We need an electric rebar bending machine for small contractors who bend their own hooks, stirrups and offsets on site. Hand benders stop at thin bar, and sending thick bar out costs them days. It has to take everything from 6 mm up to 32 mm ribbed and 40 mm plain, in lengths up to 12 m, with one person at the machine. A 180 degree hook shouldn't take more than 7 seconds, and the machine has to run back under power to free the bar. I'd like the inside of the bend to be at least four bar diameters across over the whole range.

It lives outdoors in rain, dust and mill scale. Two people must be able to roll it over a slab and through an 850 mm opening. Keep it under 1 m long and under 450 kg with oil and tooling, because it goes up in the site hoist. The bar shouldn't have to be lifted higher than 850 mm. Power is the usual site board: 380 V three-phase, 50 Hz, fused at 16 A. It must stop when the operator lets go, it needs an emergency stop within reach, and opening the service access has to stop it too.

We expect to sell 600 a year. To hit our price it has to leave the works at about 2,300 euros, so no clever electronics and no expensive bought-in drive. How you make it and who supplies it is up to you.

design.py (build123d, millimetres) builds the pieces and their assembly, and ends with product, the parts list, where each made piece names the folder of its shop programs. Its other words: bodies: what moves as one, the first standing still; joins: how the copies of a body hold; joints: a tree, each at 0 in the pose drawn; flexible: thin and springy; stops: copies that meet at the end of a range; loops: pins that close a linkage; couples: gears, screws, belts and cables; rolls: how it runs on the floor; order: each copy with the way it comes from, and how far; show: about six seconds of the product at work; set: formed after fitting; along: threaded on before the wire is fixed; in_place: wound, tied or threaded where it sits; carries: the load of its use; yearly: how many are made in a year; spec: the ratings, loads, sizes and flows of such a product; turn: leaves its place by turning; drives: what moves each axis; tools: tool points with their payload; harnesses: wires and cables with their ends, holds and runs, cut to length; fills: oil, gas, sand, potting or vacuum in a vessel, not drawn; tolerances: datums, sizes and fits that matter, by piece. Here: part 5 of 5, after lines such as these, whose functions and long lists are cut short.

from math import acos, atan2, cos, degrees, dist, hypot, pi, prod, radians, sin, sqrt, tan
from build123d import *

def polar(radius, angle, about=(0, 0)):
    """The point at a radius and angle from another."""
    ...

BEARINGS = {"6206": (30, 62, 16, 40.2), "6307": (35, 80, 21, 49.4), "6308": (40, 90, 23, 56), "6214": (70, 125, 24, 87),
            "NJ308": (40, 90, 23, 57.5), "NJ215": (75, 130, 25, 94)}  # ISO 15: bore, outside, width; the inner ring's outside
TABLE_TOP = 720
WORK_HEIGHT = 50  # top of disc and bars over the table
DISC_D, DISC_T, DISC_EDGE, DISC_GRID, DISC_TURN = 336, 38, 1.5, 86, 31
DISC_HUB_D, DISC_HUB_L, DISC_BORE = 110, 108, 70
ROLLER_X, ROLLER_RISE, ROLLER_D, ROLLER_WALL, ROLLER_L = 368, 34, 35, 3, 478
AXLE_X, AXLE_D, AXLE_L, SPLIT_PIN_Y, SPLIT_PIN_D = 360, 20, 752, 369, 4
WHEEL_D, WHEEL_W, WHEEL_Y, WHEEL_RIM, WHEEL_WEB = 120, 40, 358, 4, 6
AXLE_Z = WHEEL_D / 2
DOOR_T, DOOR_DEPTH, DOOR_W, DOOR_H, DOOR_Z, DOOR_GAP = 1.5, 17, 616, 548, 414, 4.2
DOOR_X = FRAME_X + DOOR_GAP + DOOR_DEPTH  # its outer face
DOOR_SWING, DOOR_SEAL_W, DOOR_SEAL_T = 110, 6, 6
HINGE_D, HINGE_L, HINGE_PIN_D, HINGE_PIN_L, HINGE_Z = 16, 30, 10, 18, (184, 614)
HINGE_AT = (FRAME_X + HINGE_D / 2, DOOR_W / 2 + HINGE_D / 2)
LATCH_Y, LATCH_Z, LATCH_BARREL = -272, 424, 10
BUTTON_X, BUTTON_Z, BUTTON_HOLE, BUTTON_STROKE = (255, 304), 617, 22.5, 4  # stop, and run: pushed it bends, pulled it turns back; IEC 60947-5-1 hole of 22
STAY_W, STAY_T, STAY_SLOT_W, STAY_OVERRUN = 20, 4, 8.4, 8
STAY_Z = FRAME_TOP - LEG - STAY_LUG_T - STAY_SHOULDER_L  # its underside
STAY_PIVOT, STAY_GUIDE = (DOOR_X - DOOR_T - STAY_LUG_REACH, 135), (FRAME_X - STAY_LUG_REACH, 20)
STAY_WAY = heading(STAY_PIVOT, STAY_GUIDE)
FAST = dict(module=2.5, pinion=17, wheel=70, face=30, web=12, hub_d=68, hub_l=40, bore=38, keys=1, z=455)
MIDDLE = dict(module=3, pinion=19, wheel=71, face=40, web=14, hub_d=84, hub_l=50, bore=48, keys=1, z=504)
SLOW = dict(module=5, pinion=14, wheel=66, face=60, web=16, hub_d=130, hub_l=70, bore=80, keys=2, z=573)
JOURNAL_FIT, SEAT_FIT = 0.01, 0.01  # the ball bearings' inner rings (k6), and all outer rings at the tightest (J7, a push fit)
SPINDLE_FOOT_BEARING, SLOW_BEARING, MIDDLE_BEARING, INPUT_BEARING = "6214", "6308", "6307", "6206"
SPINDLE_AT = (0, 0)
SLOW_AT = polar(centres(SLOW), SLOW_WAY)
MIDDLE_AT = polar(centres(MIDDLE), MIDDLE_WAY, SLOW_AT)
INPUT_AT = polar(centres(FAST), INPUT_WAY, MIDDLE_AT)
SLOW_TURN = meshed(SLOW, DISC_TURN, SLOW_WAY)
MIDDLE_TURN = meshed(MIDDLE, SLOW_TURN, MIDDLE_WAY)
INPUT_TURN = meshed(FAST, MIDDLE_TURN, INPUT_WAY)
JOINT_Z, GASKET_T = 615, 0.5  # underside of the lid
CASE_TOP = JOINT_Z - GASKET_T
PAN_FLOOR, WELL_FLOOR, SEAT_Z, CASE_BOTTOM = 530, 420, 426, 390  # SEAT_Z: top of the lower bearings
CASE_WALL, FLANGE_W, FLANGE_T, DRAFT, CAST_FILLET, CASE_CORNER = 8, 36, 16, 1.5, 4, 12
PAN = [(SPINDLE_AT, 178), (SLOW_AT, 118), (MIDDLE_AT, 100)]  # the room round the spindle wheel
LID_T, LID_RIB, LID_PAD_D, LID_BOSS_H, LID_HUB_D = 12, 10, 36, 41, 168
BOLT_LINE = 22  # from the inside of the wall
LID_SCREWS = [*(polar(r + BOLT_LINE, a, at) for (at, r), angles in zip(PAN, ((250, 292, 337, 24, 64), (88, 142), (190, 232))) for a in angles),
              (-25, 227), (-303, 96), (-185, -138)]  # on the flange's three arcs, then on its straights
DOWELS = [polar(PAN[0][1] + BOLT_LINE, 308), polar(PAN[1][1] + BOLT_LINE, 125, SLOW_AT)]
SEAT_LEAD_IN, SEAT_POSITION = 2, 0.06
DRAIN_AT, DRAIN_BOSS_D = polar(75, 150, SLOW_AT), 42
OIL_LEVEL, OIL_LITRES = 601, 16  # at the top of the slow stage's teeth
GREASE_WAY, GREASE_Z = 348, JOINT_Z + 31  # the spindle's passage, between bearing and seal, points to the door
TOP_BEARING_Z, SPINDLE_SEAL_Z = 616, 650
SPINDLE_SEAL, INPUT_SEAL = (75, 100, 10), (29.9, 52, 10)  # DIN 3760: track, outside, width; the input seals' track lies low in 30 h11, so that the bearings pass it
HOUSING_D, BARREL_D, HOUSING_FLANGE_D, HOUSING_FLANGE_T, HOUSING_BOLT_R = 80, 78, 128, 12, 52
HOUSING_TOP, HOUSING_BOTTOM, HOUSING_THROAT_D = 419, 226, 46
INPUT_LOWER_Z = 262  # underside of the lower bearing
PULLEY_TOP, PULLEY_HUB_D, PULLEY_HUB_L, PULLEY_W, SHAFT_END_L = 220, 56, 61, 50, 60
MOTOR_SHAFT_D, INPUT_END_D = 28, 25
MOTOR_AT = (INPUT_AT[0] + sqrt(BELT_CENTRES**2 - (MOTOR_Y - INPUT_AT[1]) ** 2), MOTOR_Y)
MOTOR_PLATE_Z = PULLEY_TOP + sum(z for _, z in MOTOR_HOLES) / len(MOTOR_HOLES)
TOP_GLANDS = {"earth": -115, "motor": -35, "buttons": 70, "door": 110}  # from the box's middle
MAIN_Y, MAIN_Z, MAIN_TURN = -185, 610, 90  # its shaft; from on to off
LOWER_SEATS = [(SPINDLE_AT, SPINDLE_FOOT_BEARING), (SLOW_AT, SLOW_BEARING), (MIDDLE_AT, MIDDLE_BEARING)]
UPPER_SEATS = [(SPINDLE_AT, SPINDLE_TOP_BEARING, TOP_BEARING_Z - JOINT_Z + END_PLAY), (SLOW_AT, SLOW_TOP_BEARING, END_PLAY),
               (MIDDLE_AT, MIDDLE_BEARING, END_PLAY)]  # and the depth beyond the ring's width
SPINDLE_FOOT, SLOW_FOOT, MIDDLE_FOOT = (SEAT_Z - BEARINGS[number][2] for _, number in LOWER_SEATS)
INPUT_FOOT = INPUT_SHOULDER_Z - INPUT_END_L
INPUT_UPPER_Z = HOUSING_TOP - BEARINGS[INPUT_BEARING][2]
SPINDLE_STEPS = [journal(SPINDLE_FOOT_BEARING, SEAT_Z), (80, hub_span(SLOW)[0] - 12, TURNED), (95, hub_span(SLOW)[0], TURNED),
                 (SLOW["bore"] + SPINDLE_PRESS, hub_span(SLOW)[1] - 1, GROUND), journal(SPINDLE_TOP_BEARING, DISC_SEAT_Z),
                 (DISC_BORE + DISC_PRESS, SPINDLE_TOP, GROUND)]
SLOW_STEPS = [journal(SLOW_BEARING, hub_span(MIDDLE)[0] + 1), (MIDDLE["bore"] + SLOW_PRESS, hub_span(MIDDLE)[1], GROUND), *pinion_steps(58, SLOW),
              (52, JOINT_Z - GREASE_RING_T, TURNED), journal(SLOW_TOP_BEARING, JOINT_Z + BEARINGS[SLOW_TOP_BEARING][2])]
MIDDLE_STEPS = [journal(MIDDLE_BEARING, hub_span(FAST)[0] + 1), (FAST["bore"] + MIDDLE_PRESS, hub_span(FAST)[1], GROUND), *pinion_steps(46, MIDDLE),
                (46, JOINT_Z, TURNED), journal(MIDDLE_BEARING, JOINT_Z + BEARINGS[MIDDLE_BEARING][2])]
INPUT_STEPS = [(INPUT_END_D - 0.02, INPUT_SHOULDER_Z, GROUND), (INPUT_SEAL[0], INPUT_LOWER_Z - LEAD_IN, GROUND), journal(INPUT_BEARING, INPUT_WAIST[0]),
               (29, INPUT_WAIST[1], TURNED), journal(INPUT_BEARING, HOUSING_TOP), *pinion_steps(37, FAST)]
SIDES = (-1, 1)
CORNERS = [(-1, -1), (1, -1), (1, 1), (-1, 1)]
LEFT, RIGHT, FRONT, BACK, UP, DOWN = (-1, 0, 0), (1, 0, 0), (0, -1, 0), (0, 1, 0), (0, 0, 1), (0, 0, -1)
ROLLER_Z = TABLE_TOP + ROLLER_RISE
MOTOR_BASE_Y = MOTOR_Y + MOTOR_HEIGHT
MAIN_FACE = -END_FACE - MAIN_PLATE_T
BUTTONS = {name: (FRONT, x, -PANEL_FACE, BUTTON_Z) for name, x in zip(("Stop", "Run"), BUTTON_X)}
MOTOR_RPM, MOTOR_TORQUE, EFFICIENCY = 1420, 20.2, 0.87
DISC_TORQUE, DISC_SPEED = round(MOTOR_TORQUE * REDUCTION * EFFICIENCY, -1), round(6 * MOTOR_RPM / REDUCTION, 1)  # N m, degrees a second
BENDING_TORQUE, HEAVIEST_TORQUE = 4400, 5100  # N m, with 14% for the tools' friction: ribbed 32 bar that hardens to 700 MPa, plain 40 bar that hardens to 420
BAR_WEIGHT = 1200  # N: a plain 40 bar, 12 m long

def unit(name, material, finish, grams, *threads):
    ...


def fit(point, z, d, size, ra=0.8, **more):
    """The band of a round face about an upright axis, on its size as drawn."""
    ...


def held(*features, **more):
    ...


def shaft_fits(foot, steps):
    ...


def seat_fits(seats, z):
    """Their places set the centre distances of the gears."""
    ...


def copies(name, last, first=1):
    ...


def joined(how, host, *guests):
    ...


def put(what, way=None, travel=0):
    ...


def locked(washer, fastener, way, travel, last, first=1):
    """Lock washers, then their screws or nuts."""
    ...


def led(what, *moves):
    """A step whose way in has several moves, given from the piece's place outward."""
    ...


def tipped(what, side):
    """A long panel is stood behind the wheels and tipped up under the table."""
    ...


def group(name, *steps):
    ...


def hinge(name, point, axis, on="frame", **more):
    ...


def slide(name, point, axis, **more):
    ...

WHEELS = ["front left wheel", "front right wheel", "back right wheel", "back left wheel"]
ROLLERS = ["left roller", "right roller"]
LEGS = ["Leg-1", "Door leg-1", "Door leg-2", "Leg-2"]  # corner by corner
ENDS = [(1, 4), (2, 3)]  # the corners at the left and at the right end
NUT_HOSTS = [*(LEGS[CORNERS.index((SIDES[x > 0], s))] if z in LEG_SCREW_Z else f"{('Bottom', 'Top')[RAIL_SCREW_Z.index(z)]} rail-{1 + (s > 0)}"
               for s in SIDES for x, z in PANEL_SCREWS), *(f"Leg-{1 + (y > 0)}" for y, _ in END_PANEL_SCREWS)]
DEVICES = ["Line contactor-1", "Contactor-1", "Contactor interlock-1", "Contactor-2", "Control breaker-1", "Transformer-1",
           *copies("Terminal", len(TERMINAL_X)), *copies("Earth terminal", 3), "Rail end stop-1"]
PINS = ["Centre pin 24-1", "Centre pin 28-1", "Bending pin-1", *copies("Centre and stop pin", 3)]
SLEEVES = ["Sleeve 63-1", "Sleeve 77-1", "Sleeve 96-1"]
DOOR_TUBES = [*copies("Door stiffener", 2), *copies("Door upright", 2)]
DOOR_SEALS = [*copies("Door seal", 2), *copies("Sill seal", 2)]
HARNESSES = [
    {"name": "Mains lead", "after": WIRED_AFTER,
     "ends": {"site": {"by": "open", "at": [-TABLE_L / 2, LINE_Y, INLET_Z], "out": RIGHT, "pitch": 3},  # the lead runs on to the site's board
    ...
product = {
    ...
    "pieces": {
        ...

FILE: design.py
        "Terminal": unit("twin rail terminal 4 mm2", "PA6 V0", "grey plastic", 10),
        "Earth terminal": unit("earth rail terminal 4 mm2, bonded to the rail", "PA6 V0", "#8fbf26 plastic", 22),
    },
    "bodies": {
        "frame": ["Leg-1"],
        "disc": ["Disc-1", "Spindle-1", "Spindle gear-1", "Spindle spacer-1", *copies("Spindle key", 2), *copies("Disc key", 2),
                 "Spindle grease ring-1", "Top bearing inner-1", "Foot bearing inner-1"],
        **{f"{name.lower()} shaft": [f"{name} {part}-1" for part in ("shaft", "gear", "key", "spacer", "bearing inner", "top bearing inner", *more)]
           for name, *more in (("Slow", "grease ring"), ("Middle",))},
        "input shaft": ["Input shaft-1", "Input pulley-1", "Input key-1", "Input spacer-1", *copies("Input bearing inner", 2), "Circlip-1",
                        "End washer-1", "End lock washer-1", "End bolt-1"],
        "motor": ["Motor shaft-1", "Motor pulley-1", "Motor key-1", "End washer-2", "End lock washer-2", "End bolt-2"],
        **{name: [f"Roller tube-{k + 1}", *(f"Roller journal-{c}" for c in ENDS[k])] for k, name in enumerate(ROLLERS)},
        **{name: [f"Wheel-{k}"] for k, name in enumerate(WHEELS, 1)},
        "door": ["Door-1", *DOOR_TUBES, *copies("Hinge barrel", 2), *DOOR_SEALS, "Stay lug-1", "Stay screw-1", "Latch body-1", "Latch nut-1",
                 "Earth stud-5", "Earth toothed washer-5", "Earth nut-5", "Switch bracket-2", "Door tongue-1", *copies("Tongue toothed washer", 2), *copies("Tongue screw", 2)],
        "door stay": ["Door stay-1"],
        "latch": ["Latch handle-1", "Latch cam-1", "Cam nut-1"],
        **{f"{name.lower()} button": [f"{name} button cap-1"] for name in BUTTONS},
        "main switch": ["Main switch handle-1"],
    },

    "joins": [
        *(join for k, (i, j) in enumerate(CORNERS, 1) for join in (  # MIG welds of the frame, dressed flush under panels and table
            *joined("weld", LEGS[k - 1], f"Top rail-{1 + (j > 0)}", f"Bottom rail-{1 + (j > 0)}", f"Axle plate-{k}", *(f"Cross rail-{c}" for c in ENDS[i > 0])),
            [f"Axle plate-{k}", f"Bottom rail-{1 + (j > 0)}", "weld"],
            [f"Roller journal-{k}", f"Roller tube-{1 + (i > 0)}", "weld"])),
        *joined("weld", "Motor post-1", "Top rail-2", "Bottom rail-2", "Motor plate-1", *copies("Post nut", 2)),
        *joined("weld", "Door leg-2", "Motor plate-1", *copies("Hinge pin", 2)),
        ["Switch bracket-1", "Door leg-1", "weld"], ["Switch bracket-2", "Door stiffener-2", "weld"],
        *joined("weld", "Tool rack-1", *copies("Rack nut", 2)),
        *([nut, host, "weld"] for nut, host in zip(copies("Weld nut", len(NUT_HOSTS)), NUT_HOSTS)),
        *([stud, host, "weld"] for stud, host in zip(copies("Earth stud", 5), ("Top rail-1", "Leg-1", "End panel-1", "Cross rail-3", "Door-1"))),
        ["Stay lug-1", "Door stiffener-2", "weld"], ["Stay lug-2", "Cross rail-3", "weld"],
        *joined("weld", "Floor panel-1", *copies("Bottom rail", 2), *copies("Cross rail", 2), "Tool rack-1"),  # stitch welds
        *joined("weld", "Door-1", *copies("Hinge barrel", 2), *DOOR_TUBES),  # the tubes are stitched to the skin, the level ones also to both lips
        *(join for stiffener in copies("Door stiffener", 2) for join in joined("weld", stiffener, *copies("Door upright", 2))),
        ["Electrical box-1", "Front panel-1", "weld"],  # spot welds
        *joined("glue", "Door-1", *DOOR_SEALS),
        ["Box seal-1", "Box lid-1", "glue"], ["Tie mount-1", "Front panel-1", "glue"],
        *joined("press", "Electrical box-1", *copies("Clinch nut", 2)),
        *joined("press", "Spindle-1", "Spindle gear-1", "Disc-1", "Top bearing inner-1", "Foot bearing inner-1"),
        *joined("press", "Slow shaft-1", "Slow gear-1", "Slow bearing inner-1", "Slow top bearing inner-1"),
        *joined("press", "Middle shaft-1", "Middle gear-1", "Middle bearing inner-1", "Middle top bearing inner-1"),
        *joined("press", "Input shaft-1", *copies("Input bearing inner", 2)),
        # Seals and dowels are drawn without their oversize
        *joined("press", "Input housing-1", *copies("Input seal", 2), *copies("Input bearing outer", 2)),
        *joined("press", "Gear case lid-1", "Spindle seal-1", "Top bearing outer-1", "Slow top bearing outer-1", "Middle top bearing outer-1", *copies("Table dowel", 2)),
        *joined("press", "Gear case-1", *copies("Dowel", 2), "Foot bearing outer-1", "Slow bearing outer-1", "Middle bearing outer-1"),
        *joined("snap", "DIN rail-1", *DEVICES),  # each by its own sprung catch
        *joined("rests", "Floor panel-1", *PINS),
        *joined("rests", "Tool rack-1", *SLEEVES, "Backstop-1"),
    ],
    "joints": [
        hinge("disc", (*SPINDLE_AT, TOP_BEARING_Z), UP),
        hinge("slow shaft", (*SLOW_AT, MIDDLE["z"]), UP),
        hinge("middle shaft", (*MIDDLE_AT, MIDDLE["z"]), UP),
        hinge("input shaft", (*INPUT_AT, INPUT_UPPER_Z), UP),
        hinge("motor", (*MOTOR_AT, PULLEY_TOP), UP),
        *(hinge(name, (s * ROLLER_X, 0, ROLLER_Z), BACK) for name, s in zip(ROLLERS, SIDES)),
        *(hinge(name, (i * AXLE_X, j * WHEEL_Y, AXLE_Z), BACK) for name, (i, j) in zip(WHEELS, CORNERS)),
        hinge("door", (*HINGE_AT, DOOR_Z), UP, range=[0, DOOR_SWING], after={"latch": 90}, holds_by="hand"),
        hinge("door stay", (*STAY_PIVOT, STAY_Z + STAY_T / 2), UP, on="door"),
        hinge("latch", (DOOR_X, LATCH_Y, LATCH_Z), RIGHT, on="door", range=[0, 90], holds_by=["Latch body-1", "Latch handle-1"]),
        slide("run button", BUTTONS["Run"][1:], BACK, range=[-BUTTON_STROKE, BUTTON_STROKE]),
        slide("stop button", BUTTONS["Stop"][1:], BACK, range=[0, BUTTON_STROKE], holds_by=["Stop button-1", "Stop button cap-1"]),
        hinge("main switch", (MAIN_FACE, MAIN_Y, MAIN_Z), LEFT, range=[0, MAIN_TURN], holds_by=["Main switch-1", "Main switch handle-1"]),
    ],
    "stops": [{"joint": "door", "at": DOOR_SWING, "between": ["Door stay-1", "Stay screw-2"]}],
    "loops": [{"between": ["door stay", "frame"], "type": "slot", "at": [*STAY_GUIDE, STAY_Z + STAY_T / 2], "axis": list(UP), "along": [*polar(1, STAY_WAY), 0]}],
    "couples": [
        {"follows": "slow shaft", "drive": "disc", "ratio": -SLOW["wheel"] / SLOW["pinion"], "between": ["Slow shaft-1", "Spindle gear-1"]},
        {"follows": "middle shaft", "drive": "slow shaft", "ratio": -MIDDLE["wheel"] / MIDDLE["pinion"], "between": ["Middle shaft-1", "Slow gear-1"]},
        {"follows": "input shaft", "drive": "middle shaft", "ratio": -FAST["wheel"] / FAST["pinion"], "between": ["Input shaft-1", "Middle gear-1"]},
        {"follows": "motor", "drive": "input shaft", "between": ["Motor pulley-1", "Input pulley-1"], "belt": "V-belt-2"},  # all three belts drive
    ],
    "drives": [{"joint": "disc", "by": ["Motor-1", "Motor shaft-1"], "rated": DISC_TORQUE, "peak": 2 * DISC_TORQUE, "speed": DISC_SPEED, "brake": True}],
    "tools": [{"on": "Disc-1", "at": [*polar(DISC_GRID * sqrt(2), DISC_TURN - 45), TABLE_TOP + WORK_HEIGHT], "payload_kg": 35}],  # tools and 3 m of 40 bar
    "rolls": {"along": list(RIGHT), "wheels": [[name, f"Wheel-{k}"] for k, name in enumerate(WHEELS, 1)]},  # no brakes: for work, the lock screws hold both wheels of one axle
    "fills": [{"in": "Gear case-1", "of": "mineral oil", "litres": OIL_LITRES}],  # to the dipstick's groove
    "carries": [{"on": ["Disc-1", *copies("Socket bar", 2)], "newtons": BAR_WEIGHT}],
    "tolerances": {
        "Gear case": held(*seat_fits(LOWER_SEATS, SEAT_Z - CASE_TOP - 10), fit(INPUT_AT, CASE_BOTTOM - CASE_TOP + 10, HOUSING_D, "H7", position=SEAT_POSITION),
                          datums=[[0, -PAN[0][1] - BOLT_LINE, 0], [*SPINDLE_AT, SEAT_Z - CASE_TOP - 10], [*DOWELS[1], -FLANGE_T / 2]]),
        "Gear case lid": held(*seat_fits(UPPER_SEATS, 10), fit(SPINDLE_AT, SPINDLE_SEAL_Z - JOINT_Z + 5, SPINDLE_SEAL[1], "H8", 1.6),
                              datums=[[0, -PAN[0][1] - BOLT_LINE, 0], [*SPINDLE_AT, 10], [*DOWELS[1], LID_T / 2]]),
        "together": [["Gear case", "Gear case lid"], ["Table", "Gear case lid"]],  # the dowel holes are drilled and reamed through both
        "Input housing": held(*(fit((0, 0), z - HOUSING_BOTTOM + 8, d, size, 1.6) for z, d, size in (
            (HOUSING_BOTTOM, INPUT_SEAL[1], "H8"), *((z, BEARINGS[INPUT_BEARING][1] - SEAT_FIT, "H7") for z in (INPUT_LOWER_Z, INPUT_UPPER_Z))))),
        "Spindle": shaft_fits(SPINDLE_FOOT, SPINDLE_STEPS),
        "Slow shaft": shaft_fits(SLOW_FOOT, SLOW_STEPS),
        "Middle shaft": shaft_fits(MIDDLE_FOOT, MIDDLE_STEPS),
        "Input shaft": shaft_fits(INPUT_FOOT, INPUT_STEPS),
        **{f"{name} gear": held(fit((0, 0), 0, stage["bore"], size)) for name, stage, size in (("Spindle", SLOW, "H6"), ("Slow", MIDDLE, "H7"), ("Middle", FAST, "H7"))},
        **{name: held(fit((0, 0), length / 2, d, size, 1.6), datums=[[0, d / 2 + 5, face], [0, 0, length / 2]]) for name, d, length, size, face in (
            ("Disc", DISC_BORE, DISC_HUB_L, "H6", 0), ("Input pulley", INPUT_END_D, PULLEY_W, "H7", PULLEY_W), ("Motor pulley", MOTOR_SHAFT_D, PULLEY_HUB_L, "H7", 0))},
    },
    "harnesses": HARNESSES,
    "order": [
        put(LEGS),
        put(copies("Cross rail", 2), UP, 620), put(copies("Bottom rail", 2), UP, 620), put("Floor panel-1", UP, 620),
        led(copies("Weld nut", 12, 9), (0, -80, 0), (0, 0, 620)),
        group("post", put("Motor post-1"), put(copies("Post nut", 2), RIGHT, 20), put("Motor plate-1", RIGHT, 20)),
        put("@post", UP, 620), put(copies("Top rail", 2), UP, 50),
        led(copies("Weld nut", 8), (0, 80, 0), (0, 0, 620)), led(copies("Weld nut", 16, 13), (0, -80, 0), (0, 0, 620)),
        led(copies("Weld nut", 20, 17), (60, 0, 0), (0, 720, 0)),
        group("rack", put("Tool rack-1"), put(copies("Rack nut", 2), DOWN, 60)), put("@rack", UP, 620), put(copies("Cross rail", 4, 3), UP, 50),
        put(copies("Axle plate", 2), FRONT, 20), put(copies("Axle plate", 4, 3), BACK, 20),
        put("Switch bracket-1", BACK, 60), put(copies("Hinge pin", 2), RIGHT, 20), put("Stay lug-2", RIGHT, 70),
        led("Earth stud-1", (0, 50, 0), (0, 0, 60)), led("Earth stud-2", (60, 0, 0), (0, -60, 0)), led("Earth stud-4", (-50, 0, 0), (0, 0, 60)),
        put(copies("Axle", 2), FRONT, 760),
        put(copies("Wheel", 2), FRONT, 60), put(copies("Wheel", 4, 3), BACK, 60),
        put(copies("Axle washer", 2), FRONT, 30), put(copies("Axle washer", 4, 3), BACK, 30),
        put(copies("Split pin", 4), LEFT, 30),

        group("motor", put(["Motor-1", "Motor shaft-1"]), put("Motor key-1", RIGHT, 20), put("Motor pulley-1", DOWN, 70),
              put("End washer-2", DOWN, 10), put("End lock washer-2", DOWN, 10), put("End bolt-2", DOWN, 30)),
        led("@motor", (0, -40, 0), (-30, 0, 0), (0, 0, 600)),
        *(led(copies(name, 4), (-30, 0, 0), (0, 60, 0)) for name in ("Motor washer", "Motor nut")),
        *(led(names, (0, -41, 0), (-40, 0, 0), (0, -600, 0)) for names in (copies("Motor washer", 6, 5), copies("Motor lock washer", 2), copies("Motor bolt", 2))),
        *(led(names, (0, -41, 0), (100, 0, 0)) for names in (copies("Motor washer", 8, 7), copies("Motor lock washer", 4, 3), copies("Motor bolt", 4, 3))),
        put(copies("Jack nut", 2), LEFT, 20), put(copies("Jack screw", 2), LEFT, 90),

        group("spindle", put("Spindle-1"),
              *(put(f"Spindle key-{k + 1}", (*polar(1, DISC_TURN + 180 * k), 0), 20) for k in range(2)),
              put("Spindle gear-1", UP, 240), put("Spindle spacer-1", UP, 170), put("Spindle grease ring-1", UP, 160),
              put(["Top bearing inner-1", "Top bearing outer-1"], UP, 160), put(["Foot bearing inner-1", "Foot bearing outer-1"], DOWN, 30)),
        *(group(f"{name.lower()} shaft", put(f"{name} shaft-1"), put(f"{name} key-1", (*polar(1, turn), 0), 20),
                put(f"{name} gear-1", DOWN, 140), put(f"{name} spacer-1", DOWN, 90),
                put([f"{name} bearing inner-1", f"{name} bearing outer-1"], DOWN, 30))
          for name, turn in (("Slow", SLOW_TURN), ("Middle", MIDDLE_TURN))),
        group("input shaft", put("Input shaft-1"), put(["Input bearing inner-2", "Input bearing outer-2"], DOWN, 275), put("Input spacer-1", DOWN, 255),
              put(["Input bearing inner-1", "Input bearing outer-1"], DOWN, 130), put("Circlip-1", DOWN, 110)),
        group("input housing", put("Input housing-1"), put("@input shaft", UP, 275), put("Input seal-2", DOWN, 100), put("Input seal-1", DOWN, 90),
              put("Housing gasket-1", UP, 90), put("Sludge plug-1", RIGHT, 20)),
        group("gearbox", put("Gear case-1"), put(copies("Dowel", 2), UP, 30),
              put("@middle shaft", UP, 240), put("@slow shaft", UP, 240), put("@spindle", UP, 240),
              put("Slow grease ring-1", UP, 30), put(["Slow top bearing inner-1", "Slow top bearing outer-1"], UP, 30),
              put(["Middle top bearing inner-1", "Middle top bearing outer-1"], UP, 30),
              put("Lid gasket-1", UP, 170), put("Gear case lid-1", UP, 170), *locked("Lid lock washer", "Lid screw", UP, 40, len(LID_SCREWS)), put("Spindle seal-1", UP, 130),
              *(led(f"Disc key-{k + 1}", (*polar(10, DISC_TURN + 180 * k), 0), (0, 0, 120)) for k in range(2)),
              put("@input housing", DOWN, 100), *locked("Housing lock washer", "Housing screw", DOWN, 40, 4), put("Drain plug-1", DOWN, 20),
              put("Spindle grease nipple-1", (*polar(1, GREASE_WAY), 0), 160),
              put("Input key-1", (*polar(1, INPUT_TURN), 0), 20), put("Input pulley-1", DOWN, 70), put("End washer-1", DOWN, 10),
              put("End lock washer-1", DOWN, 10), put("End bolt-1", DOWN, 30),
              put("Cover gasket-1", RIGHT, 30), put("Side cover-1", RIGHT, 30), *locked("Cover lock washer", "Cover bolt", RIGHT, 30, 4)),
        group("table", put("Table-1"), put(copies("Socket bar", 2), UP, 20), put(copies("Bar screw", 12), UP, 80),
              *locked("Bar lock washer", "Bar nut", DOWN, 20, 12)),
        group("head", put("@gearbox"), put("@table", UP, 90),
              put(copies("Gearbox washer", 5), UP, 10), *locked("Gearbox lock washer", "Gearbox screw", UP, 50, 5), put(copies("Eye bolt", 2), UP, 40),
              put(copies("Table dowel", 2), UP, 50), put("Filler neck-1", UP, 30), put("Breather cap-1", UP, 160), put("Slow grease nipple-1", UP, 30)),
        put("@head", UP, 590),
        put(copies("Table washer", 4), UP, 10), put(copies("Table screw", 4), UP, 40),
        *(led(copies(name, 2), (0, 0, -45), (0, -60, 0)) for name in ("Table lock washer", "Table nut")),
        *(led(copies(name, 4, 3), (0, 0, -15), (0, 7, 0), (0, 0, -30), (0, 60, 0)) for name in ("Table lock washer", "Table nut")),
        {**put(copies("V-belt", 3)), "in_place": "wound"},  # endless belts, laid over the pulleys with the motor slackened
        put("Disc-1", UP, 120),
        *(step for k, (name, (front, back)) in enumerate(zip(ROLLERS, ENDS), 1) for step in (
            group(name, put(f"Roller tube-{k}"), put(f"Roller journal-{front}", FRONT, 30), put(f"Roller journal-{back}", BACK, 30),
                  put(f"Roller bracket-{front}", FRONT, 30), put(f"Roller bracket-{back}", BACK, 30)),
            put(f"@{name}", UP, 60))),
        *locked("Bracket lock washer", "Bracket screw", UP, 60, 8),
        put(copies("Wheel lock screw", 2), UP, 60),

        group("front panel", put("Electrical box-1"), put("Clinch nut-1", UP, 10), put("Clinch nut-2", DOWN, 10), put("Front panel-1", FRONT, 20),
              put("DIN rail-1", BACK, 130), put(copies("Rail screw", 2), FRONT, 20), *locked("Rail toothed washer", "Rail nut", BACK, 130, 2),
              *(put(device, BACK, 130) for device in DEVICES),
              put(["Run button-1", "Run button cap-1"], FRONT, 30), put(["Stop button-1", "Stop button cap-1"], FRONT, 30),
              put(["Stop contact block-1", "Contact block-1", "Tie mount-1"], BACK, 30), put("Supply gland-2", LEFT, 20), put("Supply gland nut-2", RIGHT, 20),
              put(["Motor gland-1", *copies("Control gland", 2), "Earth gland-1"], UP, 20), led(copies("Gland nut", len(TOP_GLANDS)), (0, 0, -15), (0, 80, 0))),
        put("Motor gland-2", UP, 20), *(led(name, (0, 20, 0), (0, 0, -40), (0, -80, 0)) for name in ("Earth toothed washer-1", "Earth nut-1")),
        put("Door switch-1", BACK, 40), *locked("Switch toothed washer", "Switch screw", BACK, 40, 2),
        tipped("@front panel", -1), *locked("Panel toothed washer", "Panel bolt", FRONT, 20, 8),
        group("end panel", put("End panel-1"), put("Earth stud-3", RIGHT, 20), put("Supply gland-1", LEFT, 20), put("Supply gland nut-1", RIGHT, 20),
              put("Main switch-1", RIGHT, 20), put(["Main switch plate-1", "Main switch handle-1"], LEFT, 40), put(copies("Plate screw", 4), LEFT, 50),
              put(copies("Supply gland", 4, 3), DOWN, 20)),
        put("@end panel", LEFT, 40), *locked("Panel toothed washer", "Panel bolt", LEFT, 20, 20, 17), led("Motor terminal lid-1", (0, -20, 0), (220, 0, 0)),
        *(led(copies(name, 3, 2), (30, 0, 0), (0, 100, 0), (30, 0, 0), (0, 600, 0)) for name in ("Earth toothed washer", "Earth nut")),
        led("Main switch cover-1", (10, 0, 0), (0, 0, -60), (0, 70, 0), (0, 0, -210), (0, 530, 0)),
        group("box lid", put("Box lid-1"), put("Box seal-1", FRONT, 30)), led("@box lid", (0, 25, 0), (400, 0, 0)),
        *(led(f"{name}-{k}", (0, 0, 12 * s), (250, 0, 0)) for k, s in enumerate(SIDES, 1) for name in ("Box toothed washer", "Box screw")),
        put("Belt guard-1", RIGHT, 480), *(led(copies(name, 2), (0, 0, 25), (250, 0, 0)) for name in ("Guard toothed washer", "Guard bolt")),
        led(PINS, (0, 0, 78), (250, 0, 0)), led(SLEEVES, (0, 0, 65), (200, 0, 0)),
        group("backstop", put("Backstop-1"), put("Backstop nut-1", LEFT, 100), put("Backstop screw-1", LEFT, 160)), led("@backstop", (0, 0, 65), (320, 0, 0)),
        group("door", put("Door-1"), put(copies("Door stiffener", 2), LEFT, 30), put(copies("Door upright", 2), LEFT, 30),
              put(["Stay lug-1", "Earth stud-5", "Switch bracket-2"], LEFT, 30), put(copies("Hinge barrel", 2), BACK, 20),
              put("Door tongue-1", LEFT, 30), *locked("Tongue toothed washer", "Tongue screw", LEFT, 50, 2),
              put(copies("Door seal", 2), LEFT, 50), put(copies("Sill seal", 2), LEFT, 50), put("Door stay-1", UP, 50), put("Stay screw-1", UP, 50),
              put(["Latch body-1", "Latch handle-1"], RIGHT, 40), put("Latch nut-1", LEFT, 40)),
        {**put("@door"), "turn": {"at": [*HINGE_AT, DOOR_Z], "axis": list(UP), "angle": 90}, "path": [[0, 0, HINGE_PIN_L + 1], [100, 0, 0]]},
        # Cam, strap and stay are fastened with the door open, not through the back
        *(led(name, (-15, 0, 0), (0, 120, 0), (0, 0, -60), (-370, 0, 0), (0, 560, 0)) for name in ("Latch cam-1", "Cam nut-1")),
        *(led(f"{name}-{k}", (-out, 0, 0), (0, -400, 0), (0, 0, -down), (-360, 0, 0), (0, 560, 0))
          for k, out, down in ((4, 18, 320), (5, 38, 127)) for name in ("Earth toothed washer", "Earth nut")),
        led("Stay screw-2", (0, 0, -295), (0, -170, 0), (-360, 0, 0), (0, 560, 0)),
        tipped("Back panel-1", 1), *locked("Panel toothed washer", "Panel bolt", BACK, 20, 16, 9),
    ],
    "show": [
        {"move": {"left roller": 360, "right roller": 360}, "seconds": 0.6},
        {"move": {"run button": BUTTON_STROKE}, "seconds": 0.2},
        {"move": {"disc": -180}, "seconds": round(180 / DISC_SPEED, 1), "steady": True},
        {"move": {"run button": -BUTTON_STROKE}, "seconds": 0.3},
        {"move": {"disc": 0}, "seconds": round(180 / DISC_SPEED, 1), "steady": True},
        {"move": {"run button": 0, "stop button": BUTTON_STROKE, "main switch": MAIN_TURN, "latch": 90}, "seconds": 0.4},
        {"move": {"door": DOOR_SWING}, "seconds": 1.2},
    ],
    "spec": {
        "size": [871, 756, 772],  # over the latch's ring, the wheels and the rollers
        "grams": 345000,
        "volts": 380, "watts": 3000, "rpm": MOTOR_RPM, "use": "building site, outdoor",
        "work": [{"drive": "motor", "by": "motor", "out": "disc", "newtons": 1000 * BENDING_TORQUE, "rated": 1000 * MOTOR_TORQUE}],
        "loads": [{"joint": "disc", "newton_metres": HEAVIEST_TORQUE},
                  {"on": "Roller tube-2", "newtons": BAR_WEIGHT, "way": list(DOWN), "at": [ROLLER_X, 0, ROLLER_Z + ROLLER_D / 2]}],
        "mates": [["Motor-1", "IEC 100L feet", [MOTOR_AT[0], MOTOR_BASE_Y, MOTOR_PLATE_Z], list(BACK)],
                  ["Motor plate-1", "IEC 100L base", [MOTOR_AT[0], MOTOR_BASE_Y, MOTOR_PLATE_Z], list(FRONT)],
                  ["Motor pulley-1", "keyed hub 28"], ["Input pulley-1", "keyed hub 25"], ["Input shaft-1", "keyed shaft 25"],
                  ["Input housing-1", "housing seat 6206"], ["Front panel-1", "22 hole"], ["Gear case-1", "G1/2 port", [*DRAIN_AT, CASE_BOTTOM], list(DOWN)]],
    },
}
